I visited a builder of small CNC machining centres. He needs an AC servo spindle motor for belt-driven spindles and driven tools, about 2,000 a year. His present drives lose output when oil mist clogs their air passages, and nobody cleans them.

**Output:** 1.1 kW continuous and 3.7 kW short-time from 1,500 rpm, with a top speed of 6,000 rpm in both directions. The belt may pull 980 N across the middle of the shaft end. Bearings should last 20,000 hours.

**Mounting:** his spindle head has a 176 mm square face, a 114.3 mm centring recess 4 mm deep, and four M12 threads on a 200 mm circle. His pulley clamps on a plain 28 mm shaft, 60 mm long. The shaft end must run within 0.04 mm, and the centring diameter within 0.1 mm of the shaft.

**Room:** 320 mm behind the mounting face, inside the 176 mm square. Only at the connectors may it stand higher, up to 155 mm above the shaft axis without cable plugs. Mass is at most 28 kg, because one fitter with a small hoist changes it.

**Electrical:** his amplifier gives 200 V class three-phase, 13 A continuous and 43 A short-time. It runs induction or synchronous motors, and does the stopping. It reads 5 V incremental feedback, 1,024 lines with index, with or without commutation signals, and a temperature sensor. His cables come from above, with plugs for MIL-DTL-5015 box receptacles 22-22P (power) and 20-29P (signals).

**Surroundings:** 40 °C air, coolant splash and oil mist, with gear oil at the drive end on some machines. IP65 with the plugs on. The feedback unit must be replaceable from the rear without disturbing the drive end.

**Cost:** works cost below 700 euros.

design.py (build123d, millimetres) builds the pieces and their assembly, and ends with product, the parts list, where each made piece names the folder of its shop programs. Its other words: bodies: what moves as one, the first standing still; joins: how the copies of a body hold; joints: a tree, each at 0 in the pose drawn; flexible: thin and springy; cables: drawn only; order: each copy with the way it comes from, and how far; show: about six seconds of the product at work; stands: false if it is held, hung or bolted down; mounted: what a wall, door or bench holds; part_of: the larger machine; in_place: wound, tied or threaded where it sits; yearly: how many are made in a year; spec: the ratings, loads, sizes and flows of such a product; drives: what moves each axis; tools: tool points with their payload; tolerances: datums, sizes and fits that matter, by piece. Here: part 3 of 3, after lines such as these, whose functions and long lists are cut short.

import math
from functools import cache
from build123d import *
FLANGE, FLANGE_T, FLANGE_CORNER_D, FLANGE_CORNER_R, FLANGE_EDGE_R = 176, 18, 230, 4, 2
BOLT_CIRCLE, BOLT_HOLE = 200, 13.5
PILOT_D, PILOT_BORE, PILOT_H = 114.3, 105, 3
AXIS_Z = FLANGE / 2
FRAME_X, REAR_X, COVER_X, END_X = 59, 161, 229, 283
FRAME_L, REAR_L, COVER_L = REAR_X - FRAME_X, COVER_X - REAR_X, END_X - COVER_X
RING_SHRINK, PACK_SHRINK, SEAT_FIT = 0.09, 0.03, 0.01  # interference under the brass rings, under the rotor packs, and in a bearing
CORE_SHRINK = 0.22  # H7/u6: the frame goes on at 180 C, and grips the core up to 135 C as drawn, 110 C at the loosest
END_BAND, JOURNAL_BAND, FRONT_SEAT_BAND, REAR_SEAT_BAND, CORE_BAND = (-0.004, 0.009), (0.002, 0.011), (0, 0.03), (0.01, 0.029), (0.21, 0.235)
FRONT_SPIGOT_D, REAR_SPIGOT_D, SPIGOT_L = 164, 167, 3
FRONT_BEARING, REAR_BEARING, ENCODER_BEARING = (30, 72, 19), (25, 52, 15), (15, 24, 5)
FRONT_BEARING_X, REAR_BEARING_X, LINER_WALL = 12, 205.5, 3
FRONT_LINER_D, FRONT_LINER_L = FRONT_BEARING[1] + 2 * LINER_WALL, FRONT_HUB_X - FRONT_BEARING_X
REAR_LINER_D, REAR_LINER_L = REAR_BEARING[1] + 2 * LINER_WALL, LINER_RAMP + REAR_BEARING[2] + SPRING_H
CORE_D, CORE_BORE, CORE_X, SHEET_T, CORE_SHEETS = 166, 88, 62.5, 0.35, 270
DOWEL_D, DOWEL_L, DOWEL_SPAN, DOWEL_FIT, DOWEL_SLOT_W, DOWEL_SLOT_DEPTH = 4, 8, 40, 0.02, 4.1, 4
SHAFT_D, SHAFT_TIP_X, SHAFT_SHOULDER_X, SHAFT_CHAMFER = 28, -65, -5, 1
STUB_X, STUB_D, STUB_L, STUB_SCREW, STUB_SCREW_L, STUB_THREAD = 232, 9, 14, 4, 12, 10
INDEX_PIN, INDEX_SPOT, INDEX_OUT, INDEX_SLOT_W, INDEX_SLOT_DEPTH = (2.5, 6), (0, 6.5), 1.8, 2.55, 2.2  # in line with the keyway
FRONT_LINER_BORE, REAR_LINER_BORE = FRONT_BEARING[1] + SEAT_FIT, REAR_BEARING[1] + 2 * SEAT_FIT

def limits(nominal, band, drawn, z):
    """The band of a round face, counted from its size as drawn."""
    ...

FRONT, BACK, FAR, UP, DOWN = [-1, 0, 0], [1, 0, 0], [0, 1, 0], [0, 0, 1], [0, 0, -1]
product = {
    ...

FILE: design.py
    "tolerances": {
        "Frame": {"features": [{"at": [FRONT_SPIGOT_D / 2, 0, SPIGOT_L / 2], "size": "JS6"}, {"at": [CORE_D / 2, 0, FRAME_L / 2], "size": "H7"},
                               {"at": [REAR_SPIGOT_D / 2, 0, FRAME_L - SPIGOT_L / 2], "size": "JS6"}]},
        "Front bracket": {"features": [{"at": [FRONT_SPIGOT_D / 2, 0, FRAME_X + SPIGOT_L / 2], "size": "js6"},
                                       {"at": [PILOT_D / 2, 0, -PILOT_H / 2], "size": "h7"}]},
        "Rear bracket": {"features": [{"at": [REAR_SPIGOT_D / 2, 0, -SPIGOT_L / 2], "size": "js6"}]},
        "Shaft": {"features": [limits(SHAFT_D, END_BAND, SHAFT_D, (SHAFT_TIP_X + SHAFT_SHOULDER_X) / 2),
                               *[limits(bore, JOURNAL_BAND, bore + SEAT_FIT, x + width / 2)
                                 for (bore, _, width), x in ((FRONT_BEARING, FRONT_BEARING_X), (REAR_BEARING, REAR_BEARING_X))],
                               {"at": [*INDEX_SPOT, STUB_X - INDEX_PIN[1] / 2], "d": INDEX_PIN[0] - DOWEL_FIT, "size": [0, DOWEL_FIT]}]},
        "Front liner": {"features": [limits(FRONT_BEARING[1], FRONT_SEAT_BAND, FRONT_LINER_BORE, FRONT_LINER_L / 2)]},
        "Rear liner": {"features": [limits(REAR_BEARING[1], REAR_SEAT_BAND, REAR_LINER_BORE, REAR_LINER_L / 2)]},
        "Stator lamination": {"features": [limits(CORE_D, CORE_BAND, CORE_D + CORE_SHRINK, SHEET_T / 2)]},
    },
    "stands": False,
    "mounted": ["Front bracket-1"],
    "part_of": "spindle head of a CNC machine tool",
    "spec": {
        "size": [END_X - SHAFT_TIP_X, FLANGE, 225], "grams": 25000, "volts": 200, "watts": 3700,
        "mates": [["Front bracket-1", f"PCD {BOLT_CIRCLE}"]],
        "loads": [{"on": "Shaft-1", "newtons": 980, "way": DOWN, "at": [(SHAFT_TIP_X + SHAFT_SHOULDER_X) / 2, 0, AXIS_Z]},
                  {"joint": "spindle", "newton_metres": 23.6}],
    },
}
